We make arm prostheses and sell them through prosthetic workshops, which build the socket and fit the patient.
We need our own myoelectric gripper hand, with two fingers and a thumb, to go under a cosmetic glove.

1. Volume: 400 a year.
2. Cost: at most EUR 1,800 each at the works, and at most EUR 10,000 for tooling that serves only this hand.
3. Grip: 90 N between the fingertips and the thumb tip. Opening at least 75 mm. From fully open to closed in 1 s or less.
4. Payload: 5 kg held at the tips, with the arm in any position.
5. The grip must hold without current. If the power fails, a helper must be able to force the hand open with no more than 200 N between the tips, and it must work again afterwards.
6. Size: closed, at most 150 mm from the socket end to the tips. Palm at most 55 mm deep, front to back. Mass at most 320 g without glove and battery.
7. Wrist: the wearer sets it with the other hand, at least 135 degrees each way. It must stay put under the payload.
8. Socket: takes a 42 mm round end, held by four radial M3 screws at 90 degrees, 13 mm from that end.
9. Supply: the arm's 7.2 V battery gives about 20 W, 3 A at most. There are two skin electrodes with three wires each. The workshop must be able to plug all of them in without opening the hand.
10. Environment: damp air and sweat under the glove, no immersion.
11. Service: once a year, at 300 grips a day, one in ten at full force. Common screwdrivers and spanners only.

Our shop has milling and turning centres, gear cutting, grinding and assembly benches. Regular suppliers do casting, moulding, sheet work, printing, heat treatment, plating, anodising and circuit boards.

**Design reasoning**

**What the grip asks of the pivots**

With the tips together, the contact force passes 76 mm from the finger pivot and 59 mm from the thumb pivot. If one drive moves both, 90 N asks 90 × 0.135 m = 12.2 N m at the fingers. The payload, 5 kg × 9.81 = 49 N, can add 49 × 0.075 = 3.7 N m in its worst direction. Without current the hand must therefore hold about 15.9 N m. With the tips together, it must also give way before 200 × 0.135 = 27 N m.

**One drive for three digits**

| Option | Result | Verdict |
|---|---|---|
| Fixed thumb | 75 mm opening asks a finger swing of 2 × asin(37.5 / 75) = 60° | works, but the open fingers stand some 20 mm further out and stretch the glove |
| Second, equal motor for the thumb | 280 + 29 = 309 g; 11 g left for its gearbox and housing | too heavy, and a second gearbox to pay for |
| Thumb coupled to the fingers | 86 mm opening, one motor | chosen |

The fingers swing from -2.45° to 40° about one shaft, and the thumb 31° the other way about a second, 33.4 mm beside it. A crossed link couples them. Two meshing sectors would also do it, but they need more hardened teeth. The link is one flat plate, 35.7 mm between centres. In a full grip it carries 5.3 N m / 11.7 mm = 455 N, or 30 MPa on its 5 × 3 mm eye.

**Where 42 mm of drive fits**

Motor and gearbox are 42 mm long. Standing along the forearm on the deck, at 21 mm, they reach 63 mm. The finger sector's rim comes down to 45 mm, so the pivots would have to rise 18 mm. That makes the hand 152 mm long, with no room yet for a bevel pair. Laid front to back in the palm, the drive needs no bevel gears. The hand is then 134 mm long and 49 mm deep over the screw heads and the drive cap.

**From 18 mN m to 12 N m**

A 17 × 25 mm coreless motor, held to 2.85 A, gives 18.4 mN m. The ratio is 4.5 × 5.5 × 5 × 8.5 = 1,052: two planetary stages in the housing, then two open spur stages. I take 85% for each planetary stage, 95% for each spur stage, and 4 N mm of drag in the lock:

(18.4 × 4.5 × 0.85 - 4) × 5.5 × 0.85 × 5 × 0.95 × 8.5 × 0.95 = 11.9 N m.

That is 88 N with the bare tips together, 2 N short of the target. At 57°/s the hand closes in 42.45 / 57 = 0.74 s.

The sector's teeth carry 11.9 / 0.02125 / cos 25° = 620 N, so all four open gears are case-hardened. The working teeth are 8.4 mm wide. The pinion shaft's rear journal takes about 500 N. Its 3 × 3 mm wrapped bush sees 56 MPa, against 140 allowed.

On the finger shaft, tooth, link and tip forces add to about 1 kN. The 4.93 mm shaft bends at roughly 350 MPa, so it is hardened stainless.

**Holding without current, yielding to a helper**

A self-locking worm would hold, but it passes half the power at best. In place of one planetary stage it leaves 11.9 × 0.5 / 0.85 = 7.0 N m, or 52 N at the tips. Instead, a wrap spring sits in a hardened drum between the planetary stages. The motor winds it free; the load spreads it. The held load reaches it as 15.9 N m / 233.75 = 68 N mm. Eight coils would hold 190 at a friction of 0.08, but only 70 at 0.06. The spring therefore has ten: they should hold 190 × e^(0.08 × 4π) = 520 N mm, and 70 × e^(0.06 × 4π) = 149 N mm at 0.06, for 0.8 mm more of drive.

The release lies between lock and fingers. The second ring gear is held only by 48 face teeth with 45° flanks, under a wave washer. It is set to let go at 19 N m, with 17 to 22 expected as friction varies. That is 126 to 163 N with the tips together. Near full opening the levers add to only about 97 mm, and it is 175 to 227 N. The drive cap sets it from outside. Link and cranks must be redrawn so that the levers always add to between 22 / 200 = 0.110 m, for the helper, and 11.9 / 90 = 0.132 m, for the grip. A drawing must still show that the new link clears the finger hub. Anything above 110 mm at full opening also lets the clutch be set higher over the 15.9 N m.

**A wrist that stays where it is put**

At the tips, 49 N acts up to 32 mm from the wrist axis: 1.6 N m. Two greased acetal washers, at mean radii of 14 and 11.7 mm, are pressed with 1,545 N by three nested disc springs. At a friction of 0.08 they hold 1,545 × 0.08 × 25.7 mm = 3.2 N m, and at 0.06 still 2.4 N m. Two springs would hold 1,030 × 0.06 × 25.7 mm = 1.6 N m there, with nothing to spare. The third makes the wrist half as stiff again to turn, and whether one hand can still set it is to be tried. A hexagon nut, 17 mm across flats, sets the springs, since a slotted round one would ask for a forked key. It is 2.5 mm thick and clears the board by 0.95 mm. A pin in an arc groove ends the swing at 155° each way.

**Pieces and how they are made**

At 400 a year the tooling limit rules out dies for the digits and frame, so they are cut from plate and bar.

| Pieces | Material | Process | What it asks of the shape |
|---|---|---|---|
| Fingers, thumb, front plate | aluminium 7075-T6 | milled, anodised | flat blanks, 3.5 and 2.5 mm |
| Rear plate | 7075-T6 | milled from the solid, anodised | rounded inside corners |
| Cup, base, drive housing, cap | 7075-T6 | turned, partly milled, anodised | round bodies |
| Sector, wheel, pinion and output shafts | 16MnCr5 | hobbed, case-hardened | run-out for the hob |
| Clutch ring | 16MnCr5 | turned, broached, case-hardened | grooves that run out at both sides |
| Lock drum; lock spring | 100Cr6; spring steel | turned, hardened, ground; coiled | plain ground bore |
| Link | 42CrMo4 | laser-cut | one thickness, 3 mm |
| Pivot shafts, cross bolt, link pin | stainless 420 | turned, hardened, ground | plain diameters |
| Pivot bushes; wrist and gear bushes | brass; phosphor bronze | turned | collars double as spacers; plain rings |
| Wrist nut | brass | turned from hexagon bar, nickel-plated | 17 mm across flats |
| Spacers between the fingers | C45 | milled | reamed through holes |
| Wrist friction washers | acetal | laser-cut | flat rings |

Motor, ball bearing, wrapped bush, rollers, disc springs, wave washer, connectors and screws are bought.

**Leads through a turning wrist**

The two motor leads leave under the housing and pass down the hollow wrist spigot in a coil of four turns. The full swing winds this by 0.43 of a turn each way. A slit rubber disc above and a rubber pad below keep that movement from the motor terminals and the plug. The round board lies in the cup. Windows in its cover leave the battery and electrode sockets open to the workshop.

**Assembly and service**

1. Build the wrist on cup and base.
2. Build the back-lock on the bench, stack the gearbox, and screw it loosely to the rear plate. Add both pivot shafts and the motor.
3. Lead the wires down and screw the rear plate to the base.
4. Build the digits and link aside, then slide them on both shafts.
5. Add pinion shaft and front plate. Two pegs on the drive centre it in that plate; then its screws are tightened.
6. Set the clutch with the cap, then fit board and cover.

For service, five screws free the front plate, and the pinion shaft and the digits with their sector come out forwards.

**Check against the brief**

| Target | Verdict |
|---|---|
| 90 N grip | missed by 2 N on paper: 88 N with bare tips together; the new link and cranks must bring the levers there from 135 down to 132 mm; to be tested |
| Opening 75 mm | met: 86 mm |
| Closing in 1 s | met: 0.74 s at running speed |
| 5 kg payload | to be tested: wrist holds 3.2 against 1.6 N m, and 2.4 at a friction of 0.06, but would creep below 0.04; between the tips the load asks a friction of 49 / (2 × 88) = 0.28, which the glove has yet to prove |
| Holds without current | to be tested: the lock holds 149 against 68 N mm even at a friction of 0.06; the clutch's 17 N m at low friction leaves little over 15.9 |
| Forced open below 200 N | missed near full opening: up to 227 N if friction is high, until link and cranks are redrawn; 163 N at most with the tips together. The wave washer pushes the face teeth back in, but that the hand works again afterwards is to be tested |
| 150 mm long, 55 mm deep | met: 134 mm and 49 mm |
| 320 g | not shown: 280 g is a budget, and the masses of the drawn pieces must be added up; to be weighed |
| Wrist 135° each way | met: 155°; effort with three disc springs to be tested |
| Socket | met: 42 mm, four M3 at 13 mm |
| 7.2 V, 3 A | met: 2.85 A for the motor and 0.02 A for the logic |
| Plugs reached from outside | met |
| Damp and sweat | to be tested: the frame is anodised, but the blackened steel gears, link and spacers have only grease and no seal, and the board has no coating; plating for the steel and lacquer for the board must be settled before release |
| Yearly service, common tools | interval to be tested; tools met: greasing the open gears and pivot shafts needs only a cross-head screwdriver, and resetting the wrist nut also takes box spanners of 3 mm, for the board's standoffs, and 17 mm |
| 400 a year, EUR 1,800, EUR 10,000 tooling | not costed; served by one motor, flat and turned pieces, and no dies; pieces and hours are still to be priced, and the clutch ring's broach and the hobs for 25° teeth set against the tooling limit |

The weakest spot is the last gear stage. I estimate 1,860 MPa on the sector's flanks in a full grip, above an endurance limit of about 1,500, so each of the 300 × 365 / 10 = 11,000 full grips a year uses up life. How many years that leaves must be worked out before any hand is released; if too few, sector and pinion need wider teeth. If the lock's friction falls to 0.05, it holds only about 80 N mm, and may slip before the clutch, which lets go at up to 22 N m / 233.75 = 94 N mm. The friction in the drum must therefore be measured, and the spring given more coils if it can fall so low. The lock also costs 80° of lost motion at its carrier, a third of a degree at the fingers.

**Not yet in the model that follows**

- Link and cranks: no hand goes to a wearer until these are in, and tested together with the lock spring, the wrist's disc springs and its nut.
- Plating for the blackened steel and lacquer for the board: both are still to be settled, and must be in before release.

design.py (build123d, millimetres) builds the pieces and their assembly, and ends with product, the parts list, where each made piece names the folder of its shop programs. Its other words: bodies: what moves as one, the first standing still; joins: how the copies of a body hold; joints: a tree, each at 0 in the pose drawn; holds_by: the pair that keeps a setting, or hand, or load; flexible: thin and springy; stops: copies that meet at the end of a range; loops: pins that close a linkage; couples: gears, screws, belts and cables; cables: drawn only; order: each copy with the way it comes from, and how far; show: about six seconds of the product at work; stands: false if it is held, hung or bolted down; mounted: what a wall, door or bench holds; planet: wheels on a carrier; part_of: the larger machine; yearly: how many are made in a year; spec: the ratings, loads, sizes and flows of such a product; drives: what moves each axis; tools: tool points with their payload. Part 1 of 3:

FILE: design.py
"""Three-digit myoelectric hand: one motor, two planetary stages with a back-lock and a release clutch, two spur stages and a crossed four-bar."""

from collections import namedtuple
from math import acos, asin, atan2, cos, degrees, dist, pi, radians, sin, sqrt, tan

from build123d import *


def polar(radius, angle, about=(0, 0)):
    return (about[0] + radius * cos(radians(angle)), about[1] + radius * sin(radians(angle)))


def heading(start, end):
    return degrees(atan2(end[1] - start[1], end[0] - start[0]))


def apex(a, from_a, b, from_b):
    """The point at these distances from a and b, on the right of the way from a to b."""
    span = dist(a, b)
    return polar(from_a, heading(a, b) - degrees(acos((from_a**2 + span**2 - from_b**2) / (2 * from_a * span))), a)


def tangent(point, centre, radius, side):
    """Where a line from the point touches the circle: side 1 or -1."""
    return polar(radius, heading(centre, point) + side * degrees(acos(radius / dist(point, centre))), centre)


# Pairs are (x, z), seen from the front; y runs from the front plate to the rear plate.
EDGE = 0.3  # broken edges and lead-ins
FINE = 0.15  # the same on small parts
PLAY = 0.04  # running fits, off the shaft
BUSH_PLAY = 0.07  # the same in a pressed bush, whose bore closes by 0.03
PRESS = 0.04  # press fits of the small bushes, on the shaft
WRIST_PRESS = 0.05  # press fit of the wrist's bush
STEEL_PRESS = 0.03  # press fits of gears and carriers
PIN_PRESS, BEARING_PRESS = 0.02, 0.01  # press fits of pins, and of the ball bearing
M1_6, M2, M2_5, M3 = 1.6, 2, 2.5, 3
CLEAR = {M1_6: 1.8, M2: 2.2, M2_5: 2.7}
PITCH = {M1_6: 0.35, M2: 0.4, M2_5: 0.45, M3: 0.5}
SUNK_HEAD = {M1_6: (3, 0.96), M2: (3.8, 1.2), M2_5: (4.7, 1.5)}  # DIN 965 and ISO 14581: across, high
COUNTERSINK = {M1_6: 3.7, M2: 4.4, M2_5: 5.5}  # ISO 15065
SINK = {size: (COUNTERSINK[size] - size) / 2 - high for size, (_, high) in SUNK_HEAD.items()}  # the largest head lies this far under the face
MOUTH = 0.4  # by this much the mouth of a tapped hole is wider than its thread
END_PLAY = 0.15  # at each end of a digit or a gear shaft
SHORT = 0.05  # by this much a seat or bush stops short of its neighbour's face

# Wrist
CUP_D, CUP_H = 42, 18.6
SOCKET_HOLE_Z, SOCKET_HOLES, SOCKET_HOLE_ANGLE = 13, 4, 4
CUP_BORE, LEDGE_Z, CHAMBER_D = 38.5, 6.8, 27
WEB_Z, WEB_T, WEB_HOLE = 15.3, 3, 18
RELIEF_W, RELIEF_DEPTH, RELIEF_ANGLE = 6, 0.8, 51  # in the ledge, between the board's screws
UPPER_FRICTION, LOWER_FRICTION, FRICTION_T = (31, 25), (26.6, 20), 1  # outside and bore of each washer
RECESS_D = UPPER_FRICTION[0] + 0.4
HUB_D, HUB_T = UPPER_FRICTION[1] - 0.6, 0.7  # stiffens the base's disc inside the upper washer
SPIGOT_D, SPIGOT_Z, SPIGOT_FLATS, FLATS_Z = 16, 13.1, 14.4, 14.7
STUD_D, STUD_PITCH, STUD_Z, STUD_BORE = 12, 1, 7.7, 8
PRESSURE_T = 1.5
DISC_SPRING_D, DISC_SPRING_BORE, DISC_SPRING_T, DISC_SPRING_H = 25, 12.2, 0.7, 1.15  # DIN 2093 C 25, 1.6 high when free, 515 N as fitted
DISC_SPRINGS = 3  # nested, so that their forces add
NUT_D, NUT_T, NUT_AF = 19.2, 2.5, 17  # the first: over the corners, as turned
STOP_R, STOP_PIN, STOP_PIN_L, STOP_PIN_IN = 18, 3, 6, 2.4
STOP_GROOVE_W, STOP_GROOVE_DEPTH, WRIST_SWING = 3.5, 3.2, 155
STOP_GROOVE_SWING = WRIST_SWING - degrees((STOP_GROOVE_W - STOP_PIN) / 2 / STOP_R)
STOP_HOLE_DEPTH = STOP_PIN_IN + 0.6
PRESSURE_Z = WEB_Z - FRICTION_T - PRESSURE_T
NUT_Z = PRESSURE_Z - DISC_SPRING_H - (DISC_SPRINGS - 1) * DISC_SPRING_T

# Controller board
BOARD_D, BOARD_T, BOARD_HOLE = 38, 1.2, 6.4  # the hole passes the motor's plug
BOARD_SCREW_R, BOARD_SCREWS, BOARD_SCREW_ANGLE, BOARD_SCREW_DEPTH = 16, 4, 45, 4.6
BOARD_Z = LEDGE_Z - BOARD_T
POWER_SOCKET, POWER_MOUTH = (6.8, 6.2, 2), (4.4, 4, 1.4)  # Molex Pico-Lock 1.5, 2 ways
BATTERY_SOCKET, BATTERY_MOUTH = (4.3, 4.45, 4.75), (3.3, 3, 3.6)  # Molex Pico-SPOX 1.5, 2 ways
SIGNAL_SOCKET, SIGNAL_MOUTH = (5, 2.9, 4.25), (3.9, 1.9, 3.2)  # JST SH, 3 ways
BATTERY_OFFSET, SIGNAL_OFFSET = 0.78, 0.45  # each body lies so far outward of the middle of its lands
PLUG_GRIP, PLUG_KEY, PLUG_PITCH = 1.5, 0.5, 1.5
MOTOR_SOCKET_AT, BATTERY_SOCKET_AT = (0, 12), (0, -12)  # on the board's parts side; the motor's opens toward the middle
SIGNAL_SOCKETS_AT = [(-14.45, 3.6), (-14.45, -3.6)]
STANDOFF_AF, STANDOFF_H, STANDOFF_STUD, STANDOFF_TAP = 3, 3, 4, 2.2
COVER_D, COVER_T, WINDOW_R = 38.2, 1.5, 1
COVER_WINDOWS = [(BATTERY_SOCKET_AT, 6, 5.8), ((SIGNAL_SOCKETS_AT[0][0], 0), 4.4, 13.4)]  # middle, width, height: the mouths of the battery's and the electrodes' sockets stand in them
COVER_Z = BOARD_Z - STANDOFF_H
LEAD_PAD, LEAD_PAD_AT = (7, 3), (-0.5, 5.3)  # on the cover, between the board's hole and the motor's plug

# Base
DISC_D, DISC_Z, DECK_Z = 45, WEB_Z + WEB_T + FRICTION_T, 21
HUB_Z = DISC_Z - HUB_T
LEAD_HOLE_D, LEAD_HOLE_DEPTH = 11, 4.5
LEAD_BUSH_BORE, LEAD_BUSH_FLANGE = 6.5, (10.4, 0.6)
LEAD_D, LEAD_BEND = 0.8, 2.8
COIL_R, COIL_PITCH, COIL_TURNS = 2.55, 2.1, 4  # the leads' slack for the wrist's swing
GRIP_T, GRIP_SQUEEZE, GRIP_SLIT, GRIP_Z = 2, 0.5, 0.6, DECK_Z - LEAD_HOLE_DEPTH  # the rubber disc that holds the leads above their coil
PLATE_T = 2.5
FRONT_Y, REAR_Y = -20.2, 8  # the plates' inner faces
UPRIGHT_T, UPRIGHT_Z, PINION_NOTCH = 2.5, 35.1, 7
STEP_Y, STEP_Z = -15.9, 22.7
LUG_T, LUG_Z, LUG_R, LUG_GAP = 2.5, 27, 3, 23.6
REAR_LEFT, REAR_RIGHT = -17.8, 16.8
FRONT_SCREWS = [(-8.8, 32.7), (8.8, 32.7), (0, 27.6)]
FOOT_SCREWS = [(-15.1, 23.7), (14.3, 23.7)]
SPARE_HOLE = (-11.2, 22.9)

# Linkage
FINGER_AXIS, THUMB_AXIS = (16, 66.3), (-17.4, 66.3)
FINGER_CRANK, FINGER_CRANK_ANGLE = 12.3, 116
THUMB_CRANK, THUMB_CRANK_ANGLE = 14.5, -79
CLOSED, OPEN = -2.45, 40
BOLT_SPOT, TAIL_SPOT = polar(FINGER_CRANK, FINGER_CRANK_ANGLE), polar(THUMB_CRANK, THUMB_CRANK_ANGLE)
BOLT_AXIS, TAIL_AXIS = polar(FINGER_CRANK, FINGER_CRANK_ANGLE, FINGER_AXIS), polar(THUMB_CRANK, THUMB_CRANK_ANGLE, THUMB_AXIS)
LINK_L = dist(BOLT_AXIS, TAIL_AXIS)

# Digits: corners (x, z, radius) from the pivot
DIGIT_T, FINGER_Y, THUMB_Y = 3.5, -15.3, -14.3  # front faces
FINGER_CORNERS = [(6.8, -5.3, 4.5), (-4.3, 38.8, 6), (-23.5, 58, 6), (-44.5, 68.3, 0.8), (-42.3, 62.2, 5),
                  (-26.3, 52, 8), (-13.1, 34.8, 8), (-9, 17, 3), (-9.7, 13.9, 3), (-4.2, -8, 4.5)]
THUMB_BACK = [(-16.5, 64, 0.3), (-24.4, 31.8, 10), (-12.6, 0.4, 10)]
THUMB_FACE = [(5.3, 1.4, 5), (-8.1, 14.2, 8), (-16.7, 32.2, 10), (-13.4, 59, 0.3)]
TAIL_R = 3.3
FRONT_SPACER_T, MIDDLE_SPACER_T, SECTOR_T = 7, 3.7, 3
CARRIER_FOOT_R, CARRIER_HEAD_R = 5.6, 3.5
FRONT_SPACER_WEB, FOOT_BOSS_R, HEAD_BOSS_R, WAIST_R = 2, 5, 3.3, 8
WAIST_NOSE, WAIST_NOSE_R = (7.4, -11), 1  # where the waist ends beside the link: from the pivot, and degrees off the crank
LINK_T, LINK_R, LINK_HOLE, LINK_GAP = 3, 3.5, 5, 3.3
LINK_BACK_R, LINK_NOTCH_R, LINK_HORN_R, LINK_CLEAR = 110, 7, 2, 0.5
RIB_START, RIB_PITCH, RIBS, RIB_R, RIB_DEPTH = 2, 1, 11, 0.45, 0.15
MIDDLE_Y = FINGER_Y + DIGIT_T + FRONT_SPACER_T
SECTOR_Y = MIDDLE_Y + MIDDLE_SPACER_T
REAR_FINGER_Y = SECTOR_Y + SECTOR_T
LINK_Y = MIDDLE_Y - (LINK_GAP + LINK_T) / 2
BOLT_END, BOLT_THREAD = 3.6, 4.5
BOLT_L = REAR_FINGER_Y + DIGIT_T - FINGER_Y + 2 * BOLT_END
LINK_PIN_HEAD, LINK_PIN_FLATS, LINK_PIN_PILOT = (6.6, 1), 5.5, (3.8, 1.5)
LINK_PIN_SEAT = LINK_PIN_PILOT[1] + 0.2
LINK_PIN_L = MIDDLE_Y - THUMB_Y - DIGIT_T
LINK_SPACER_D, LINK_SPACER_T = 2 * TAIL_R, LINK_PIN_L - LINK_GAP
LINK_SPACER_RELIEF, LINK_SCREW_L = 0.7, 10

# Pivots
SHAFT_D, SHAFT_SEAT_D, SHAFT_SEAT, SHAFT_TAP = 5, 4.95, 1.3, 5.8
BUSH_D, BUSH_SLEEVE = 8.4, 7
BUSH_SEAT = DIGIT_T - FINE  # the length that is pressed into a digit
FINGER_BUSH_FRONT = (FINGER_Y - FRONT_Y - END_PLAY, DIGIT_T + FRONT_SPACER_T - 0.5, BUSH_SLEEVE - PLAY)  # collar, sleeve, and the sleeve's diameter behind the digit
FINGER_BUSH_REAR = (REAR_Y - REAR_FINGER_Y - DIGIT_T - END_PLAY, DIGIT_T + SECTOR_T + MIDDLE_SPACER_T - 0.5, BUSH_SLEEVE - PLAY)
THUMB_PITCH, THUMB_RELIEF = 0.5, (7.2, 1.5)  # M7 x 0.5 between the thumb's bush and spacer, and the spacer's counterbore

# Side plates
EAR_R, SADDLE_R = 4.2, 20
FRONT_HALF, FRONT_KINK_Z, FRONT_CORNER_Z, FRONT_FOOT_Z = 11.9, 52, 29.3, 24.3
BULGE_R, BULGE_ANGLE = 13.4, 18
REAR_KINK_Z, EAR_ROOT_R = 41, 8
VEE_R, VEE_IN = 10, 1.5  # between the rear plate's arms, which the grip prises apart
JOG, JOG_ANGLE, JOG_R = 8, 38, 3  # the rear plate's thumb arm is cranked forward
JOG_START, JOG_SLANT = (REAR_LEFT, 38.4), 45
JOG_SLOPE = (JOG - (2 * JOG_R + PLATE_T) * (1 - cos(radians(JOG_ANGLE)))) / sin(radians(JOG_ANGLE))
JOG_RUN = (2 * JOG_R + PLATE_T) * sin(radians(JOG_ANGLE)) + JOG_SLOPE * cos(radians(JOG_ANGLE))
ARM_W = dist(JOG_START, THUMB_AXIS) * cos(radians(heading(JOG_START, THUMB_AXIS) - JOG_SLANT)) + EAR_R
FINGER_SHAFT_L = REAR_Y - FRONT_Y + 2 * SHAFT_SEAT
THUMB_SHAFT_L = FINGER_SHAFT_L - JOG
THUMB_SPACER_L = REAR_Y - JOG - THUMB_Y - DIGIT_T - END_PLAY
THUMB_BUSH = (THUMB_Y - FRONT_Y - END_PLAY, DIGIT_T + THUMB_SPACER_L - EDGE, BUSH_SLEEVE)
THUMB_BUSH_L, THUMB_THREAD_L = THUMB_BUSH[0] + THUMB_BUSH[1], THUMB_BUSH[1] - DIGIT_T - 1
RING_MARKS, RING_MARK_DEPTH = (5.2, 6.5), 0.1  # on the front plate, over the drive's and the pinion shaft's bushes

# Gears: (module, teeth, shift, pressure angle). The four open gears are case-hardened.
# Where one tooth of the last stage carries alone, its flank bears 980 MPa at the rated torque, 1860 in a full grip and 2350 when the clutch lets go.
# In a full grip the pinion bends 0.02 out of line across the face, and the rim, which overhangs the web to the rear, twists 0.03 the other way: neither edge carries alone.
BACKLASH = 0.03
SECTOR, LONG_PINION = (0.5, 85, -0.6, 25), (0.5, 10, 0.6, 25)  # the shift keeps the load off the tight curve at the foot of the pinion's flanks
WHEEL, DRIVE_PINION = (0.4, 60, -0.4, 25), (0.4, 12, 0.4, 25)
Stage = namedtuple("Stage", "sun planet ring ring_tip_d width angles")  # the last two: of its planets
FIRST_STAGE = Stage((0.3, 16, 0, 20), (0.3, 20, 0, 20), (0.3, 56, 0, 20), 16.3, 1.5, (90, 270))  # two planets leave the carrier room for its notch
SECOND_STAGE = Stage((0.3, 12, 0.3, 20), (0.3, 21, -0.3, 20), (0.3, 54, -0.3, 20), 15.7, 2.2, (0, 120, 240))


def centres(a, b):
    return a[0] * (a[1] + b[1]) / 2


def tip_radius(gear):
    return gear[0] * (gear[1] / 2 + 1 + gear[2])


def root_radius(gear):
    return gear[0] * (gear[1] / 2 - 1.25 + gear[2])


def orbit_radius(stage):
    return centres(stage.sun, stage.planet)


def stage_ratio(stage):
    return 1 + stage.ring[1] / stage.sun[1]


DRIVE_AXIS = (0, 34.3)
PINION_AXIS = apex(FINGER_AXIS, centres(SECTOR, LONG_PINION), DRIVE_AXIS, centres(WHEEL, DRIVE_PINION))
SECTOR_FIRST_GAP, SECTOR_TEETH = -32, 16  # counted in pitches from the tooth on +x
SECTOR_FROM, SECTOR_TO = [(SECTOR_FIRST_GAP - 0.5 + n) * 360 / SECTOR[1] for n in (0, SECTOR_TEETH)]
RIM_R, RIM_FRONT, RIM_REAR = 18.3, 0.3, 1.8
RIM_FILLET = 0.5  # at the foot of the rim, the lugs and the open stop, against cracks
WIDE_RIM, WIDE_RIM_TEETH = 5.1, 12  # the working teeth reach further to the rear
WIDE_RIM_TO = SECTOR_FROM + WIDE_RIM_TEETH * 360 / SECTOR[1]
SCOOP_R = tip_radius(SECTOR) - 1.5  # so far from the finger shaft the rear plate stays flat, for the rim to pass; then it rises with the crank's radius
OVERRUN = -4  # the fingers stop here if the tips are pushed past each other; the teeth mesh down to -7
# Behind the sector, one lug meets the rear plate's block at the overrun, and one meets the stop on top of that block when the hand is open. Each is (radii, angles)
OVERRUN_LUG, OPEN_LUG = ((14.9, RIM_R + 1), (SECTOR_FROM - 5, -126)), ((8.6, 14.4), (-97, -88))
OPEN_STOP = (-165, OPEN_LUG[1][0] - OPEN)  # its angles
BLOCK_RADII, BLOCK_SIDE, BLOCK_FILLET = (8, RIM_R - 0.7), -4.4, 1  # its side: from the finger shaft
OPEN_STOP_H = REAR_Y - REAR_FINGER_Y - RIM_FILLET
BLOCK_H = OPEN_STOP_H - RIM_REAR
STOP_FILLET, STOP_CORNER = 1.55, 0.6  # inside and outside corners
SECTOR_THUMB_SIDE = [(-10, -9.9, 1.5), (-6.6, -12.4, 1.6), (-5.3, -8, 8)]  # a grip stretches this side: from the neck it runs straight to the head
SECTOR_BACK = [(1.9, -7.8, 7), (2.1, -14.4, 6)]
JOURNAL_D, JOURNAL_L, REAR_JOURNAL_L = 3, 2, 3.3
GEAR_BUSH_D, GEAR_BUSH_L, GEAR_SEAT = 4.5, 2, 1.9
GEAR_GAP = GEAR_BUSH_L - GEAR_SEAT + END_PLAY  # from the front plate to a gear's shoulder
PINION_BUSH_L, PINION_BUSH_JOINT = 3, 0.14  # wrapped bush ISO 3547, 3 x 4.5 x 3, right through the rear plate
PINION_BUSH_Y = REAR_Y - (PINION_BUSH_L - PLATE_T) / 2
WHEEL_T, WHEEL_Y, SPLINE_D = 2.4, FRONT_Y + GEAR_GAP, 4.8
LONG_PINION_D, LONG_PINION_L = 5.2, PINION_BUSH_Y - END_PLAY - WHEEL_Y
WORKING_D, WORKING_AT = 6.4, SECTOR_Y - RIM_FRONT - 2 * END_PLAY - WHEEL_Y  # behind the sector the pinion's teeth have their working height
DRIVE_PINION_D = 5.8  # the tips are shortened, to keep a land

# Drive; stations are measured from the housing's front face
HOUSING_Y, HOUSING_D, HOUSING_L = -17.3, 21.8, 39.3
DRIVE_FLOAT = 0.3  # in the rear plate and round its screws, so that the front plate can centre the drive
DRIVE_SEAT = HOUSING_D + DRIVE_FLOAT
PEG_SPOTS = [(-8, 2.6), (8, 2.6)]  # from the drive's axis: two pegs on the housing's face stand in the front plate, between the upright and the wheel
PEG_SEAT_D, PEG_SEAT, PEG_SLOT = 3, 1.4, 3.2  # the second seat is a slot of this length
PEG_D, PEG_L, PEG_FILLET = PEG_SEAT_D - PLAY / 2, HOUSING_Y - FRONT_Y + PEG_SEAT - EDGE, 0.5
FLANGE_AT, FLANGE_T, FLANGE_W, FLANGE_R, FLANGE_PCD = REAR_Y + PLATE_T - HOUSING_Y, 1.5, 22.6, 2, 25.6
CAP_THREAD, CAP_PITCH, CAP_THREAD_L = 22, 0.5, 7.3
CAP_D, CAP_L, CAP_WALL, CAP_AT = 25.6, 5.5, 0.8, 41.1  # the last: its floor
CAP_SCREW_IN, CAP_SCREW_ANGLE, CAP_SCREW_L = 1.5, 36, 2
KEY_PIN, KEY_PIN_L, KEY_PINS_AT, KEYWAY = 2, 2, (9, 15.5), (2.1, 0.9)  # one pin for the lock ring, one for the motor sleeve; width and depth of a key's slot
LEAD_EXIT_AT, LEAD_EXIT, LEAD_SLOT_W = 18.9, (7, 4), 2.4  # the exit passes the motor's plug
BEARING_D, BEARING_BORE, BEARING_W, BEARING_FLANGE, BEARING_AT = 8, 4, 2, (9.2, 0.6), 0.1  # MF84
STACK_BORE, STACK_D, STACK_AT, HOUSING_BORE = 19.5, 19.44, 2.6, 19.7  # the ring gears, the lock ring and the motor sleeve slide in
RING_T, TONGUE_W = 2.7, 2
CARRIER_D, CARRIER_T, CARRIER_HUB, CARRIER_SEAT, CARRIER_FLATS = 14, 1.5, (5.2, 0.25), 3.6, 3
PLANET_BORE, PLANET_PIN, PLANET_PIN_L, PLANET_FLOAT = 2.05, 2, 3.5, 0.25  # the last: in the second stage
THRUST_D, THRUST_HOLE, THRUST_T = 15.9, 6, 0.3
CLUTCH_SPRING, CLUTCH_SPRING_H, CLUTCH_WAVES, CLUTCH_SEAT = (18.6, 15.3, 0.25), 1.3, 3, 19  # wave washer for a 626 bearing, 1.9 high when free, 17 N as fitted
CLUTCH_TEETH, CLUTCH_LIFT, CLUTCH_BORE, CLUTCH_RIM = 48, 0.3, 17, 0.5  # face teeth with flanks at 45 degrees; how deep they engage; the rim that they are cut in
LOCK_BORE, LOCK_WEB, LOCK_WEB_HOLE, LOCK_STEP_D = 16, 0.5, 4.6, 15.1
LOCK_LAP, LOCK_FLOAT = 0.55, 0.2  # carrier and cam reach past each end of the spring by the first, and float by the second
LOCK_CARRIER_D, LOCK_FLANGE_D, LOCK_HUB, NOTCH_CORNER = 15, 15.9, 7, 0.5
CAM_R, CAM_CORNER, CAM_SEAT, CAM_FLATS = 7.4, 1.05, 3, 2.4
ARM_ANGLE, TANG_ANGLE, NOTCH_ANGLE = 26, 42, 62  # the cam's arm, the spring's ends and the carrier's notch reach this far to either side of -x
SPRING_WIRE, SPRING_PITCH, SPRING_COILS, SPRING_FREE_D, SPRING_ROOM, TANG_BEND, TANG_L = 0.4, 0.41, 10, 18.1, 4.52, 0.6, 1.2
MOTOR_D, MOTOR_L, MOTOR_BOSS, MOTOR_SHAFT, MOTOR_PCD, MOTOR_TAP = 17, 25, (6, 1), (2, 3.3), 10, 2.2
MOTOR_SUN_T = 2.2
SLEEVE_BORE, SLEEVE_WALL, NOSE_D, NOSE_FILLET = 17.2, 1.5, 14.4, 1.05
BEARING_END = BEARING_AT + BEARING_W
WALL_AT = BEARING_END - BEARING_FLANGE[1]
CARRIER_AT = BEARING_END + CARRIER_HUB[1]
SECOND_STAGE_AT = CARRIER_AT + CARRIER_T
CLUTCH_RING_AT = WALL_AT + 2 * THRUST_T + CLUTCH_SPRING_H
LOCK_AT = SECOND_STAGE_AT + SECOND_STAGE.width + PLANET_FLOAT - CLUTCH_RIM
CLUTCH_RING_T = LOCK_AT + CLUTCH_LIFT - CLUTCH_RING_AT
LOCK_FLOOR = CLUTCH_RIM + LOCK_WEB
LOCK_CARRIER_AT = LOCK_AT + LOCK_FLOOR + SHORT
LOCK_CARRIER_T = SPRING_ROOM + 2 * LOCK_LAP - SHORT
FIRST_RING_AT = LOCK_CARRIER_AT + LOCK_CARRIER_T
LOCK_RING_T = FIRST_RING_AT - LOCK_AT
SLEEVE_AT = FIRST_RING_AT + FIRST_STAGE.width + LOCK_FLOAT - SHORT + THRUST_T
NOSE_L = FIRST_RING_AT + RING_T - SLEEVE_AT
MOTOR_AT = SLEEVE_AT + SLEEVE_WALL
SLEEVE_L = CAP_AT - SLEEVE_AT
SPRING_R, SPRING_FREE_R = (LOCK_BORE - SPRING_WIRE) / 2, (SPRING_FREE_D - SPRING_WIRE) / 2
SPRING_WRAP = 360 * SPRING_COILS - 2 * TANG_ANGLE
SPRING_L = SPRING_PITCH * SPRING_WRAP / 360
SPRING_AT = LOCK_AT + LOCK_FLOOR + LOCK_LAP + (SPRING_ROOM - SPRING_L) / 2


def chamfered(corners):
    """An outline of corners (r, z) or (r, z, chamfer), with the chamfers cut."""
    points = []
    for k, (r, z, *size) in enumerate(corners):
        neighbours = (corners[k - 1], corners[(k + 1) % len(corners)])
        points += [polar(size[0], heading((r, z), other), (r, z)) for other in neighbours] if size else [(r, z)]
    return points


def half_section(corners):
    """The sketch that a turned piece is revolved from."""
    with BuildSketch() as section:
        Polygon(*chamfered(corners), align=None)
    return Plane.XZ * section.sketch


def ring_section(outer, bore, length, edge=FINE):
    return [(bore / 2, 0, edge), (outer / 2, 0, edge), (outer / 2, length, edge), (bore / 2, length, edge)]


def rounded_outline(corners):
    """A sketch of corners (x, y, radius)."""
    with BuildSketch() as outline:
        Polygon(*[corner[:2] for corner in corners], align=None)
        for x, y, radius in corners:
            if radius:
                fillet(outline.vertices().sort_by_distance((x, y, 0))[0], radius)
    return outline.sketch


def tooth_flank(gear, backlash, root, tip):
    """(radius, half angle) of a tooth from its root to its tip: radial up to the base circle, then involute."""
    module, teeth, shift, pressure = *gear[:3], radians(gear[3])
    base = module * teeth / 2 * cos(pressure)
    at_base = (pi / 2 + 2 * shift * tan(pressure) - backlash / module) / teeth + tan(pressure) - pressure
    start = max(base, root)
    radii = [root] * (root < base) + [start, start + 0.45 * (tip - start), tip]
    rolls = [acos(min(base / radius, 1)) for radius in radii]
    return [(radius, degrees(at_base - tan(roll) + roll)) for radius, roll in zip(radii, rolls)]


def gear_outline(gear, backlash=BACKLASH, root=None, tip=None):
    """A spur gear's sketch, with a tooth on +x."""
    flank = tooth_flank(gear, backlash, root or root_radius(gear), tip or tip_radius(gear))
    step = 360 / gear[1]
    up, down = [[polar(radius, side * half) for radius, half in flank] for side in (-1, 1)]
    with BuildLine(mode=Mode.PRIVATE) as tooth:
        for side in (up, down):
            ThreePointArc(*side[-3:])
            if len(side) > 3:
                Line(*side[:2])
        ThreePointArc(up[-1], (flank[-1][0], 0), down[-1])
        ThreePointArc(down[0], polar(flank[0][0], step / 2), polar(flank[0][0], step - flank[0][1]))
    with BuildSketch() as outline:
        make_face([edge.rotate(Axis.Z, n * step) for n in range(gear[1]) for edge in tooth.edges()])
    return outline.sketch


def double_d(diameter, flats):
    with BuildSketch() as outline:
        Circle(diameter / 2)
        Rectangle(flats, diameter + 1, mode=Mode.INTERSECT)
    return outline.sketch


def flats_outline(diameter, flats):
    """What is milled off a round to leave two flats."""
    with BuildSketch() as outline:
        Circle(diameter)
        Rectangle(flats, 2 * diameter, mode=Mode.SUBTRACT)
    return outline.sketch


def wedge(start, end, radius):
    """What lies between two directions, as far as this radius at least."""
    with BuildSketch() as outline:
        Polygon((0, 0), *[polar(2 * radius, angle) for angle in (start, (start + end) / 2, end)], align=None)
    return outline.sketch


def drop_outline(foot_r, head_r, length, toward):
    """A circle round the origin, a smaller one that way, and their tangents."""
    lean = degrees(acos((foot_r - head_r) / length))
    foot = [polar(foot_r, toward + turn) for turn in (lean, 180, -lean)]
    head = [polar(head_r, toward + turn, polar(length, toward)) for turn in (-lean, 0, lean)]
    with BuildSketch() as outline:
        with BuildLine():
            ThreePointArc(*foot)
            Line(foot[2], head[0])
            ThreePointArc(*head)
            Line(head[2], foot[0])
        make_face()
    return outline.sketch


def carrier_outline():
    """The drop shape round the finger shaft and the cross bolt."""
    return drop_outline(CARRIER_FOOT_R, CARRIER_HEAD_R, FINGER_CRANK, FINGER_CRANK_ANGLE)


def arc_band(radii, angles):
    """What lies between two radii and two directions."""
    with BuildSketch() as outline:
        Circle(radii[1])
        Circle(radii[0], mode=Mode.SUBTRACT)
        add(wedge(*angles, radii[1]), mode=Mode.INTERSECT)
    return outline.sketch


def bore_through(spot, diameter, bottom, top, edge=FINE):
    """The cutter of a reamed hole with a lead-in at both ends."""
    r = diameter / 2
    with BuildPart() as cutter:
        revolve(half_section([(0, bottom), (r + edge, bottom), (r, bottom + edge), (r, top - edge), (r + edge, top), (0, top)]), Axis.Z)
    return Pos(*spot) * cutter.part


def flat_edges(part):
    """The outer edges of a flat piece's two faces."""
    faces = part.faces().filter_by(Plane.XY).sort_by(Axis.Z)
    return faces[0].outer_wire().edges() + faces[-1].outer_wire().edges()


# ---------------------------------------------------------------- wrist

CUP_SECTION = [(CUP_BORE / 2, 0, EDGE), (CUP_D / 2, 0, EDGE), (CUP_D / 2, CUP_H, EDGE), (RECESS_D / 2, CUP_H), (RECESS_D / 2, WEB_Z + WEB_T), (WEB_HOLE / 2, WEB_Z + WEB_T, EDGE),
               (WEB_HOLE / 2, WEB_Z, EDGE), (CHAMBER_D / 2, WEB_Z), (CHAMBER_D / 2, LEDGE_Z, EDGE), (CUP_BORE / 2, LEDGE_Z)]
BOARD_SCREW_SPOTS = [polar(BOARD_SCREW_R, BOARD_SCREW_ANGLE + n * 360 / BOARD_SCREWS) for n in range(BOARD_SCREWS)]

SOCKET_ANGLES = [SOCKET_HOLE_ANGLE + n * 360 / SOCKET_HOLES for n in range(SOCKET_HOLES)]
RELIEF_STARTS = [BOARD_SCREW_ANGLE + (n - 0.5) * 360 / BOARD_SCREWS - RELIEF_ANGLE / 2 for n in range(BOARD_SCREWS)]


def stop_groove_outline():
    """The groove that ends the wrist's swing"""
    with BuildSketch() as outline:
        SlotArc(CenterArc((0, 0), STOP_R, -90 - STOP_GROOVE_SWING, 2 * STOP_GROOVE_SWING, mode=Mode.PRIVATE), STOP_GROOVE_W)
    return outline.sketch


def make_cup():
    with BuildPart() as cup:
        revolve(half_section(CUP_SECTION), Axis.Z)
        with BuildSketch(Plane.XY.offset(CUP_H)):
            add(stop_groove_outline())
        extrude(amount=-STOP_GROOVE_DEPTH, mode=Mode.SUBTRACT)
        for angle in SOCKET_ANGLES:  # M3, for the screws of the arm's socket
            outward = (*polar(1, angle), 0)
            with Locations(Plane(Vector(outward) * CUP_D / 2 + Vector(0, 0, SOCKET_HOLE_Z), z_dir=outward)):
                CounterSinkHole(M3 / 2, (M3 + MOUTH) / 2, (CUP_D - CHAMBER_D) / 2 + 1, 90)
        with BuildSketch(Plane.XY.offset(LEDGE_Z)):  # the board lies on its four earthed pads only, and its tracks run clear of the metal
            for start in RELIEF_STARTS:
                SlotArc(CenterArc((0, 0), BOARD_SCREW_R, start, RELIEF_ANGLE, mode=Mode.PRIVATE), RELIEF_W)
        extrude(amount=RELIEF_DEPTH, mode=Mode.SUBTRACT)
        with BuildSketch(Plane.XY.offset(LEDGE_Z)):  # the board's screws
            with Locations(*BOARD_SCREW_SPOTS):
                Circle(M2 / 2)
        extrude(amount=BOARD_SCREW_DEPTH, mode=Mode.SUBTRACT)
    return cup.part


WRIST_BUSH_SECTION = ring_section(WEB_HOLE + WRIST_PRESS, SPIGOT_D, WEB_T - 2 * SHORT)


def make_wrist_bush():
    """The wrist's journal bearing"""
    with BuildPart() as bush:
        revolve(half_section(WRIST_BUSH_SECTION), Axis.Z)
    return bush.part


def flat_washer(outside, bore, thickness):
    with BuildPart() as washer:
        with BuildSketch():
            Circle(outside / 2)
            Circle(bore / 2, mode=Mode.SUBTRACT)
        extrude(amount=thickness)
    return washer.part


def make_friction_washer():
    """On top of the cup's web; its wide ring takes the hand's tilting moment"""
    return flat_washer(*UPPER_FRICTION, FRICTION_T)


def make_lower_friction_washer():
    """Under the cup's web"""
    return flat_washer(*LOWER_FRICTION, FRICTION_T)


def pressure_washer_outline():
    with BuildSketch() as outline:
        Circle(LOWER_FRICTION[0] / 2)
        add(double_d(SPIGOT_D + 0.2, SPIGOT_FLATS + 0.25), mode=Mode.SUBTRACT)
    return outline.sketch


def make_pressure_washer():
    """Keyed to the spigot, so that the wrist's friction never turns the nut"""
    with BuildPart() as washer:
        extrude(pressure_washer_outline(), PRESSURE_T)
    return washer.part


def make_wrist_nut():
    """From hexagon bar, for a box spanner; it sets the disc springs"""
    with BuildPart() as nut:
        revolve(half_section(ring_section(NUT_D, STUD_D, NUT_T, 0.1)), Axis.Z)
        with BuildSketch():
            RegularPolygon(NUT_AF / 2, 6, major_radius=False)
        extrude(amount=2 * NUT_T, both=True, mode=Mode.INTERSECT)
    return nut.part


SPIGOT_R = (SPIGOT_D - 2 * WRIST_PRESS) / 2  # the pressed bush takes up half of this play
BASE_SECTION = [(STUD_BORE / 2, STUD_Z, EDGE), (STUD_D / 2, STUD_Z, 0.6), (STUD_D / 2, SPIGOT_Z), (SPIGOT_R, SPIGOT_Z, EDGE), (SPIGOT_R, HUB_Z), (HUB_D / 2, HUB_Z, FINE), (HUB_D / 2, DISC_Z),
                (DISC_D / 2, DISC_Z, FINE), (DISC_D / 2, DECK_Z), (LEAD_HOLE_D / 2, DECK_Z), (LEAD_HOLE_D / 2, DECK_Z - LEAD_HOLE_DEPTH), (STUD_BORE / 2, DECK_Z - LEAD_HOLE_DEPTH)]
LUG_Y = REAR_Y + PLATE_T
LUG_SPANS = [(REAR_LEFT, -LUG_GAP / 2), (LUG_GAP / 2, REAR_RIGHT)]


def make_base():
    with BuildPart() as base:
        revolve(half_section(BASE_SECTION), Axis.Z)
        for back, top in ((STEP_Y, STEP_Z), (FRONT_Y + UPRIGHT_T, UPRIGHT_Z)):  # the upright and the step at its foot
            with BuildSketch(Plane.XY.offset(DECK_Z)):
                Circle(DISC_D / 2)
                with Locations((0, FRONT_Y)):
                    Rectangle(DISC_D, back - FRONT_Y, align=(Align.CENTER, Align.MIN), mode=Mode.INTERSECT)
            extrude(amount=top - DECK_Z)
        with BuildSketch(Plane.XZ.offset(-LUG_Y)):  # two lugs for the rear plate
            for left, right in LUG_SPANS:
                add(rounded_outline([(left, DECK_Z, 0), (right, DECK_Z, 0), (right, LUG_Z, LUG_R * (right > 0)), (left, LUG_Z, LUG_R * (left < 0))]))
        extrude(amount=-LUG_T)
        with BuildSketch(Plane.XZ.offset(-FRONT_Y)):  # the drive pinion's notch and the front plate's screws
            with Locations((DRIVE_AXIS[0], DRIVE_AXIS[1] + PINION_NOTCH / 2)):
                SlotCenterToCenter(PINION_NOTCH, PINION_NOTCH, rotation=90)
            with Locations(*FRONT_SCREWS):
                Circle(M2_5 / 2)
        extrude(amount=-UPRIGHT_T, mode=Mode.SUBTRACT)
        with BuildSketch(Plane.XZ.offset(-LUG_Y)):
            with Locations(*FOOT_SCREWS):
                Circle(CLEAR[M2_5] / 2)
        extrude(amount=-LUG_T, mode=Mode.SUBTRACT)
        with BuildSketch(Plane.XY.offset(SPIGOT_Z)):  # flats for the pressure washer
            add(flats_outline(SPIGOT_D, SPIGOT_FLATS))
        extrude(amount=FLATS_Z - SPIGOT_Z, mode=Mode.SUBTRACT)
        with BuildSketch(Plane.XY.offset(DISC_Z)):  # the stop pin's hole
            with Locations((0, -STOP_R)):
                Circle((STOP_PIN - PIN_PRESS) / 2)
        extrude(amount=STOP_HOLE_DEPTH, mode=Mode.SUBTRACT)
    return base.part


LEAD_BUSH_L, LEAD_BUSH_R = GRIP_Z - SHORT - STUD_Z, STUD_BORE / 2 + PRESS
LEAD_BUSH_SECTION = [(LEAD_BUSH_BORE / 2, -LEAD_BUSH_FLANGE[1], EDGE), (LEAD_BUSH_FLANGE[0] / 2, -LEAD_BUSH_FLANGE[1], FINE), (LEAD_BUSH_FLANGE[0] / 2, 0),
                     (LEAD_BUSH_R, 0), (LEAD_BUSH_R, LEAD_BUSH_L, FINE), (LEAD_BUSH_BORE / 2, LEAD_BUSH_L, EDGE)]


def make_lead_bush():
    """Lines the spigot, where the coil of the motor's leads lies; its flange is shut in between the stud and the board"""
    with BuildPart() as bush:
        revolve(half_section(LEAD_BUSH_SECTION), Axis.Z)
    return bush.part


def lead_grip_outline():
    with BuildSketch() as outline:
        Circle((LEAD_HOLE_D + GRIP_SQUEEZE) / 2)
        with PolarLocations(COIL_R + LEAD_HOLE_D / 2, 2):
            SlotCenterToCenter(LEAD_HOLE_D, GRIP_SLIT, mode=Mode.SUBTRACT)
    return outline.sketch


def make_lead_grip():
    """Each lead is laid in a slit, which the base's hole squeezes shut, so that the wrist's swing never reaches the motor's terminals"""
    with BuildPart() as grip:
        extrude(lead_grip_outline(), GRIP_T)
    return grip.part


def lead_pad_outline():
    with BuildSketch() as outline:
        RectangleRounded(*LEAD_PAD, WINDOW_R)
    return outline.sketch


def make_lead_pad():
    """Presses the leads on the board, so that the wrist's swing never reaches the plug's crimps"""
    with BuildPart() as pad:
        extrude(lead_pad_outline(), STANDOFF_H)
    return pad.part


def make_board():
    """The parts are on +z, which faces the open end of the cup"""
    with BuildPart() as board:
        with BuildSketch():
            Circle(BOARD_D / 2)
            Circle(BOARD_HOLE / 2, mode=Mode.SUBTRACT)
            with Locations(*BOARD_SCREW_SPOTS):
                Circle(CLEAR[M2] / 2, mode=Mode.SUBTRACT)
        extrude(amount=BOARD_T)
    return board.part


def cover_outline():
    with BuildSketch() as outline:
        Circle(COVER_D / 2)
        for middle, width, height in COVER_WINDOWS:
            with Locations(middle):
                RectangleRounded(width, height, WINDOW_R, mode=Mode.SUBTRACT)
    return outline.sketch


def make_board_cover():
    """Closes the cup and screens the electrodes' inputs; +z is its outer face"""
    with BuildPart() as cover:
        extrude(cover_outline(), COVER_T)
        with Locations(*[(*spot, COVER_T) for spot in BOARD_SCREW_SPOTS]):
            CounterSinkHole(CLEAR[M2] / 2, COUNTERSINK[M2] / 2, counter_sink_angle=90)
    return cover.part


# ---------------------------------------------------------------- frame


def front_plate_outline():
    saddle = apex(FINGER_AXIS, SADDLE_R + EAR_R, THUMB_AXIS, SADDLE_R + EAR_R)
    kink, bulge_top = (-FRONT_HALF, FRONT_KINK_Z), polar(BULGE_R, BULGE_ANGLE, PINION_AXIS)
    bulge_foot = (FRONT_HALF, PINION_AXIS[1] - sqrt(BULGE_R**2 - (FRONT_HALF - PINION_AXIS[0]) ** 2))
    right = [tangent(bulge_top, FINGER_AXIS, EAR_R, 1), polar(EAR_R, 45, FINGER_AXIS), polar(EAR_R, heading(FINGER_AXIS, saddle), FINGER_AXIS)]
    left = [polar(EAR_R, heading(THUMB_AXIS, saddle), THUMB_AXIS), polar(EAR_R, 135, THUMB_AXIS), tangent(kink, THUMB_AXIS, EAR_R, -1)]
    with BuildSketch() as outline:
        with BuildLine():
            Polyline(left[2], kink, (-FRONT_HALF, FRONT_CORNER_Z))
            ThreePointArc((-FRONT_HALF, FRONT_CORNER_Z), (0, FRONT_FOOT_Z), (FRONT_HALF, FRONT_CORNER_Z))
            Line((FRONT_HALF, FRONT_CORNER_Z), bulge_foot)
            ThreePointArc(bulge_foot, polar(BULGE_R, 0, PINION_AXIS), bulge_top)
            Line(bulge_top, right[0])
            ThreePointArc(*right)
            ThreePointArc(right[2], polar(SADDLE_R, -90, saddle), left[0])
            ThreePointArc(*left)
        make_face()
        for corner in (kink, bulge_foot, bulge_top):
            fillet(outline.vertices().sort_by_distance((*corner, 0))[0], 2.2)
    return outline.sketch


def peg_seats_outline():
    """A round seat and a slot, which hold the drive's ball bearing in line with the bush"""
    with BuildSketch() as outline:
        with Locations(PEG_SPOTS[0]):
            Circle(PEG_SEAT_D / 2)
        with Locations(PEG_SPOTS[1]):
            SlotOverall(PEG_SLOT, PEG_SEAT_D)
    return Pos(*DRIVE_AXIS) * outline.sketch


def make_front_plate():
    """z = 0 is the inner face."""
    with BuildPart() as plate:
        extrude(front_plate_outline(), PLATE_T)
        chamfer(flat_edges(plate), FINE)
        with Locations(*[(*spot, PLATE_T) for spot in FRONT_SCREWS]):
            CounterSinkHole(CLEAR[M2_5] / 2, COUNTERSINK[M2_5] / 2, counter_sink_angle=90)
        with Locations(FINGER_AXIS, THUMB_AXIS):
            Hole(CLEAR[M2_5] / 2)
            Hole(SHAFT_SEAT_D / 2, SHAFT_SEAT)
        with Locations(DRIVE_AXIS, PINION_AXIS):
            Hole(GEAR_BUSH_D / 2, GEAR_SEAT)
        extrude(peg_seats_outline(), PEG_SEAT, mode=Mode.SUBTRACT)
        for spot, diameter in zip((DRIVE_AXIS, PINION_AXIS), RING_MARKS):
            vee = half_section([(diameter / 2 - RING_MARK_DEPTH, 0), (diameter / 2, -RING_MARK_DEPTH), (diameter / 2 + RING_MARK_DEPTH, 0)])
            revolve(Pos(*spot, PLATE_T) * vee, Axis((*spot, 0), (0, 0, 1)), mode=Mode.SUBTRACT)
    return plate.part


def on_arm(along, across):
    """A point of the rear plate, measured from the start of the crank: up the arm, and along the bends."""
    return polar(across, JOG_SLANT, polar(along, JOG_SLANT + 90, JOG_START))


def rear_plate_outline():
    kink, vee, ear_root = (REAR_RIGHT, REAR_KINK_Z), on_arm(0, ARM_W - VEE_IN), on_arm(JOG_RUN, JOG_RUN)
    right = [tangent(kink, FINGER_AXIS, EAR_R, 1), polar(EAR_R, 60, FINGER_AXIS), tangent(vee, FINGER_AXIS, EAR_R, -1)]
    left = [tangent(vee, THUMB_AXIS, EAR_R, 1), polar(EAR_R, JOG_SLANT + 90, THUMB_AXIS), tangent(ear_root, THUMB_AXIS, EAR_R, -1)]
    with BuildSketch() as outline:
        with BuildLine():
            Polyline(left[2], ear_root, (REAR_LEFT, DECK_Z), (REAR_RIGHT, DECK_Z), kink, right[0])
            ThreePointArc(*right)
            Polyline(right[2], vee, left[0])
            ThreePointArc(*left)
        make_face()
        for corner, radius in ((vee, VEE_R), (ear_root, EAR_ROOT_R)):
            fillet(outline.vertices().sort_by_distance((*corner, 0))[0], radius)
    return outline.sketch


def crank_profile():
    """The plate seen along its bends: x runs up the arm from the start of the crank, y from the outer face."""
    near, far = [r * tan(radians(JOG_ANGLE / 2)) for r in (JOG_R, JOG_R + PLATE_T)]
    end = 2 * ARM_W
    outer = [(-end, 0, 0), (far, 0, JOG_R + PLATE_T), (JOG_RUN - near, JOG, JOG_R), (end, JOG, 0)]
    inner = [(end, JOG + PLATE_T, 0), (JOG_RUN - far, JOG + PLATE_T, JOG_R + PLATE_T), (near, PLATE_T, JOG_R), (-end, PLATE_T, 0)]
    return rounded_outline(outer + inner)


DRIVE_SCREW_SPOTS = [polar(FLANGE_PCD / 2, 45 + 90 * n, DRIVE_AXIS) for n in range(4)]


def block_outline():
    """The block that stiffens the rear plate under the open stop; the overrun's lug meets the step in its outer side"""
    step = OVERRUN_LUG[1][1] - OVERRUN
    with BuildSketch() as outline:
        add([arc_band((BLOCK_RADII[0], OPEN_LUG[0][1]), (OPEN_STOP[0], -90)), arc_band(BLOCK_RADII, (step, -90))])
        with Locations((BLOCK_SIDE, 0)):
            Rectangle(2 * RIM_R, 2 * RIM_R, align=(Align.MAX, Align.CENTER), mode=Mode.INTERSECT)
        fillet(outline.vertices().sort_by_distance((*polar(BLOCK_RADII[1], step), 0))[0], STOP_CORNER)
        fillet([outline.vertices().sort_by_distance((*polar(OPEN_LUG[0][1], step), 0))[0], *outline.vertices().group_by(Axis.X)[-1]], STOP_FILLET)
    return Pos(*FINGER_AXIS) * outline.sketch


def stop_outline(radii, angles):
    with BuildSketch() as outline:
        add(arc_band(radii, angles))
        fillet(outline.vertices(), STOP_CORNER)
    return outline.sketch

def make_rear_plate():
    """Milled from the solid, crank and all; z = 0 is the outer face."""
    with BuildPart() as plate:
        with BuildSketch(Plane((*JOG_START, 0), x_dir=(*polar(1, JOG_SLANT + 90), 0), z_dir=(*polar(1, JOG_SLANT), 0))):
            add(crank_profile())
        extrude(amount=3 * ARM_W, both=True)
        scoop = rounded_outline([(0, 0, 0), (SCOOP_R + JOG_R, 0, JOG_R), (SCOOP_R + JOG_R, JOG, 0), (0, JOG, 0)])
        revolve(Pos(*FINGER_AXIS, PLATE_T) * (Plane.XZ * scoop), Axis((*FINGER_AXIS, 0), (0, 0, 1)), mode=Mode.SUBTRACT)
        extrude(Pos(0, 0, PLATE_T) * block_outline(), OPEN_STOP_H, dir=(0, 0, 1))
        fillet(plate.edges(Select.LAST).filter_by_position(Axis.Z, PLATE_T, PLATE_T), BLOCK_FILLET)
        with BuildPart(mode=Mode.SUBTRACT) as step:  # leaves the open stop standing
            extrude(Pos(*FINGER_AXIS, PLATE_T + BLOCK_H) * wedge(OPEN_STOP[1], -90, RIM_R), JOG, dir=(0, 0, 1))
            fillet(step.edges().group_by(Axis.Z)[0].sort_by_distance((*polar(RIM_R, OPEN_STOP[1], FINGER_AXIS), 0))[0], RIM_FILLET)
        extrude(rear_plate_outline(), JOG + PLATE_T, dir=(0, 0, 1), mode=Mode.INTERSECT)
        with Locations((*FINGER_AXIS, PLATE_T), (*THUMB_AXIS, PLATE_T + JOG)):
            CounterBoreHole(CLEAR[M2_5] / 2, SHAFT_SEAT_D / 2, SHAFT_SEAT)
        with Locations((*PINION_AXIS, PLATE_T)):
            CounterSinkHole(GEAR_BUSH_D / 2, GEAR_BUSH_D / 2 + FINE, PLATE_T, 90)
        with Locations(DRIVE_AXIS):
            Hole(DRIVE_SEAT / 2)
        with Locations(*DRIVE_SCREW_SPOTS):
            Hole(M1_6 / 2)
        with Locations(*[(*spot, PLATE_T) for spot in (*FOOT_SCREWS, SPARE_HOLE)]):
            CounterSinkHole(M2_5 / 2, (M2_5 + MOUTH) / 2, PLATE_T, 90)
    return plate.part


def shaft_section(length):
    r = (SHAFT_D - BUSH_PLAY) / 2
    return [(0, 0), (r, 0, FINE), (r, length, FINE), (0, length)]


def pivot_shaft(length):
    """Also a stay between the plates"""
    with BuildPart() as shaft:
        revolve(half_section(shaft_section(length)), Axis.Z)
        with Locations((0, 0, 0), (0, 0, length)):
            Hole(M2_5 / 2, SHAFT_TAP)
    return shaft.part


def make_finger_shaft():
    return pivot_shaft(FINGER_SHAFT_L)


def make_thumb_shaft():
    return pivot_shaft(THUMB_SHAFT_L)


def bush_section(collar, sleeve, tail):
    r = (BUSH_SLEEVE + PRESS) / 2
    return [(SHAFT_D / 2, 0, FINE), (BUSH_D / 2, 0, FINE), (BUSH_D / 2, collar, FINE), (r, collar), (r, collar + BUSH_SEAT - FINE), (tail / 2, collar + BUSH_SEAT),
            (tail / 2, collar + sleeve, EDGE), (SHAFT_D / 2, collar + sleeve, FINE)]


def pivot_bush(collar, sleeve, tail):
    """The collar is the spacer. The sleeve is pressed into the digit only; what lies behind it slides or screws on"""
    with BuildPart() as bush:
        revolve(half_section(bush_section(collar, sleeve, tail)), Axis.Z)
    return bush.part


def make_front_finger_bush():
    return pivot_bush(*FINGER_BUSH_FRONT)


def make_rear_finger_bush():
    return pivot_bush(*FINGER_BUSH_REAR)


def make_thumb_bush():
    """Runs right through the spacer"""
    return pivot_bush(*THUMB_BUSH)


THUMB_SPACER_SECTION = [(THUMB_RELIEF[0] / 2, 0), (BUSH_D / 2, 0, FINE), (BUSH_D / 2, THUMB_SPACER_L, FINE), (BUSH_SLEEVE / 2, THUMB_SPACER_L),
                        (BUSH_SLEEVE / 2, THUMB_RELIEF[1]), (THUMB_RELIEF[0] / 2, THUMB_RELIEF[1])]


def make_thumb_spacer():
    """Screws on the thumb's bush, and clamps the thumb against the collar with 1000 N"""
    with BuildPart() as spacer:
        revolve(half_section(THUMB_SPACER_SECTION), Axis.Z)
    return spacer.part


# ---------------------------------------------------------------- digits


def make_finger():
    with BuildPart() as finger:
        extrude(rounded_outline(FINGER_CORNERS), DIGIT_T)
        chamfer(flat_edges(finger), EDGE)
        add([bore_through((0, 0), BUSH_SLEEVE, 0, DIGIT_T), bore_through(BOLT_SPOT, M3, 0, DIGIT_T)], mode=Mode.SUBTRACT)
    return finger.part


def thumb_outline():
    tail = [(*tangent(corner[:2], TAIL_SPOT, TAIL_R, side), 0) for corner, side in ((THUMB_BACK[-1], 1), (THUMB_FACE[0], -1))]
    with BuildSketch() as outline:
        add(rounded_outline(THUMB_BACK + tail + THUMB_FACE))
        with Locations(TAIL_SPOT):
            Circle(TAIL_R)
    return outline.sketch


def make_thumb():
    with BuildPart() as thumb:
        extrude(thumb_outline(), DIGIT_T)
        chamfer(flat_edges(thumb), FINE)
        add(bore_through((0, 0), BUSH_SLEEVE, 0, DIGIT_T), mode=Mode.SUBTRACT)
        with Locations((*TAIL_SPOT, DIGIT_T)):
            CounterSinkHole(CLEAR[M2_5] / 2, COUNTERSINK[M2_5] / 2, counter_sink_angle=90)
        with Locations(TAIL_SPOT):
            Hole(LINK_PIN_PILOT[0] / 2, LINK_PIN_SEAT)
    return thumb.part


def sector_outline():
    """The blank, before its teeth are cut."""
    tip = tip_radius(SECTOR)
    ends = [polar(tip, angle) for angle in (SECTOR_FROM, (SECTOR_FROM + SECTOR_TO) / 2, SECTOR_TO)]
    head, hub = tangent(SECTOR_THUMB_SIDE[-1][:2], BOLT_SPOT, CARRIER_HEAD_R, -1), tangent(SECTOR_BACK[0][:2], (0, 0), CARRIER_FOOT_R, 1)
    corners = [(*BOLT_SPOT, 0), (*head, 0), *SECTOR_THUMB_SIDE[::-1], (*polar(RIM_R + 1, SECTOR_FROM - 1), 0), (*ends[0], 0),
               (*polar(2 * tip, (SECTOR_FROM + SECTOR_TO) / 2), 0), (*ends[2], 0), (*polar(RIM_R, SECTOR_TO), 0), *SECTOR_BACK[::-1], (*hub, 0)]
    with BuildSketch() as outline:
        add(rounded_outline(corners))
        Circle(tip, mode=Mode.INTERSECT)
        add(carrier_outline())
    return outline.sketch


def wide_rim_outline():
    """The rim behind the working teeth, and the overrun's lug at its thumb end"""
    with BuildSketch() as outline:
        add([stop_outline(*OVERRUN_LUG), arc_band((RIM_R, 2 * RIM_R), (OVERRUN_LUG[1][0], WIDE_RIM_TO))])
        fillet(outline.vertices().sort_by_distance((*polar(RIM_R, OVERRUN_LUG[1][1]), 0))[0], STOP_FILLET)
        add(sector_outline(), mode=Mode.INTERSECT)
    return outline.sketch


def make_sector():
    """In a full grip the hub bears 480 MPa and the neck 420; z = 0 is the web's rear face."""
    with BuildPart() as sector:
        extrude(sector_outline(), SECTOR_T, dir=(0, 0, 1))
        with BuildSketch(Plane.XY.offset(-RIM_REAR)):
            add(sector_outline())
            Circle(RIM_R, mode=Mode.SUBTRACT)
        extrude(amount=RIM_REAR + SECTOR_T + RIM_FRONT, dir=(0, 0, 1))
        extrude(wide_rim_outline(), WIDE_RIM, dir=(0, 0, -1))
        extrude(stop_outline(*OPEN_LUG), RIM_REAR, dir=(0, 0, -1))
        fillet(sector.edges().filter_by_position(Axis.Z, 0, 0).filter_by(lambda edge: edge.is_interior), RIM_FILLET)
        extrude(gear_outline(SECTOR), 2 * WIDE_RIM, both=True, mode=Mode.INTERSECT)
        add([bore_through((0, 0), BUSH_SLEEVE, 0, SECTOR_T), bore_through(BOLT_SPOT, M3, 0, SECTOR_T)], mode=Mode.SUBTRACT)
    return sector.part


def make_middle_spacer():
    with BuildPart() as spacer:
        extrude(carrier_outline(), MIDDLE_SPACER_T, dir=(0, 0, 1))
        chamfer(flat_edges(spacer), FINE)
        add([bore_through((0, 0), BUSH_SLEEVE, 0, MIDDLE_SPACER_T), bore_through(BOLT_SPOT, M3, 0, MIDDLE_SPACER_T)], mode=Mode.SUBTRACT)
    return spacer.part


HEAD_BOSS_T = FRONT_SPACER_T - LINK_GAP


def waist_outline():
    """The front spacer's two bosses, and the waist that blends them."""
    foot, head = ((0, 0), FOOT_BOSS_R + WAIST_R), (BOLT_SPOT, HEAD_BOSS_R + WAIST_R)
    back, inner = apex(*foot, *head), apex(*head, *foot)
    with BuildSketch() as outline:
        Polygon((0, 0), back, BOLT_SPOT, inner, align=None)
        with Locations(back, inner):
            Circle(WAIST_R, mode=Mode.SUBTRACT)
        Circle(FOOT_BOSS_R)
        with Locations(BOLT_SPOT):
            Circle(HEAD_BOSS_R)
    return outline.sketch


def foot_boss_outline():
    """Beside the link, the waist ends in a nose."""
    with BuildSketch() as outline:
        add(drop_outline(FOOT_BOSS_R, WAIST_NOSE_R, WAIST_NOSE[0], FINGER_CRANK_ANGLE + WAIST_NOSE[1]))
        add(waist_outline(), mode=Mode.INTERSECT)
    return outline.sketch


def make_front_spacer():
    """z = 0 is the foot boss's rear face; the head boss is lower, to leave the link its gap."""
    with BuildPart() as spacer:
        extrude(Pos(0, 0, FRONT_SPACER_T) * carrier_outline(), FRONT_SPACER_WEB, dir=(0, 0, -1))
        extrude(Pos(0, 0, LINK_GAP) * waist_outline(), HEAD_BOSS_T, dir=(0, 0, 1))
        extrude(foot_boss_outline(), LINK_GAP, dir=(0, 0, 1))
        add([bore_through((0, 0), BUSH_SLEEVE, 0, FRONT_SPACER_T), bore_through(BOLT_SPOT, M3, LINK_GAP, FRONT_SPACER_T)], mode=Mode.SUBTRACT)
    return spacer.part


def linkage(opening):
    """Where the cross bolt and the thumb's tail pin stand when the fingers have opened so far."""
    bolt = polar(FINGER_CRANK, FINGER_CRANK_ANGLE - opening, FINGER_AXIS)
    return bolt, apex(THUMB_AXIS, THUMB_CRANK, bolt, LINK_L)
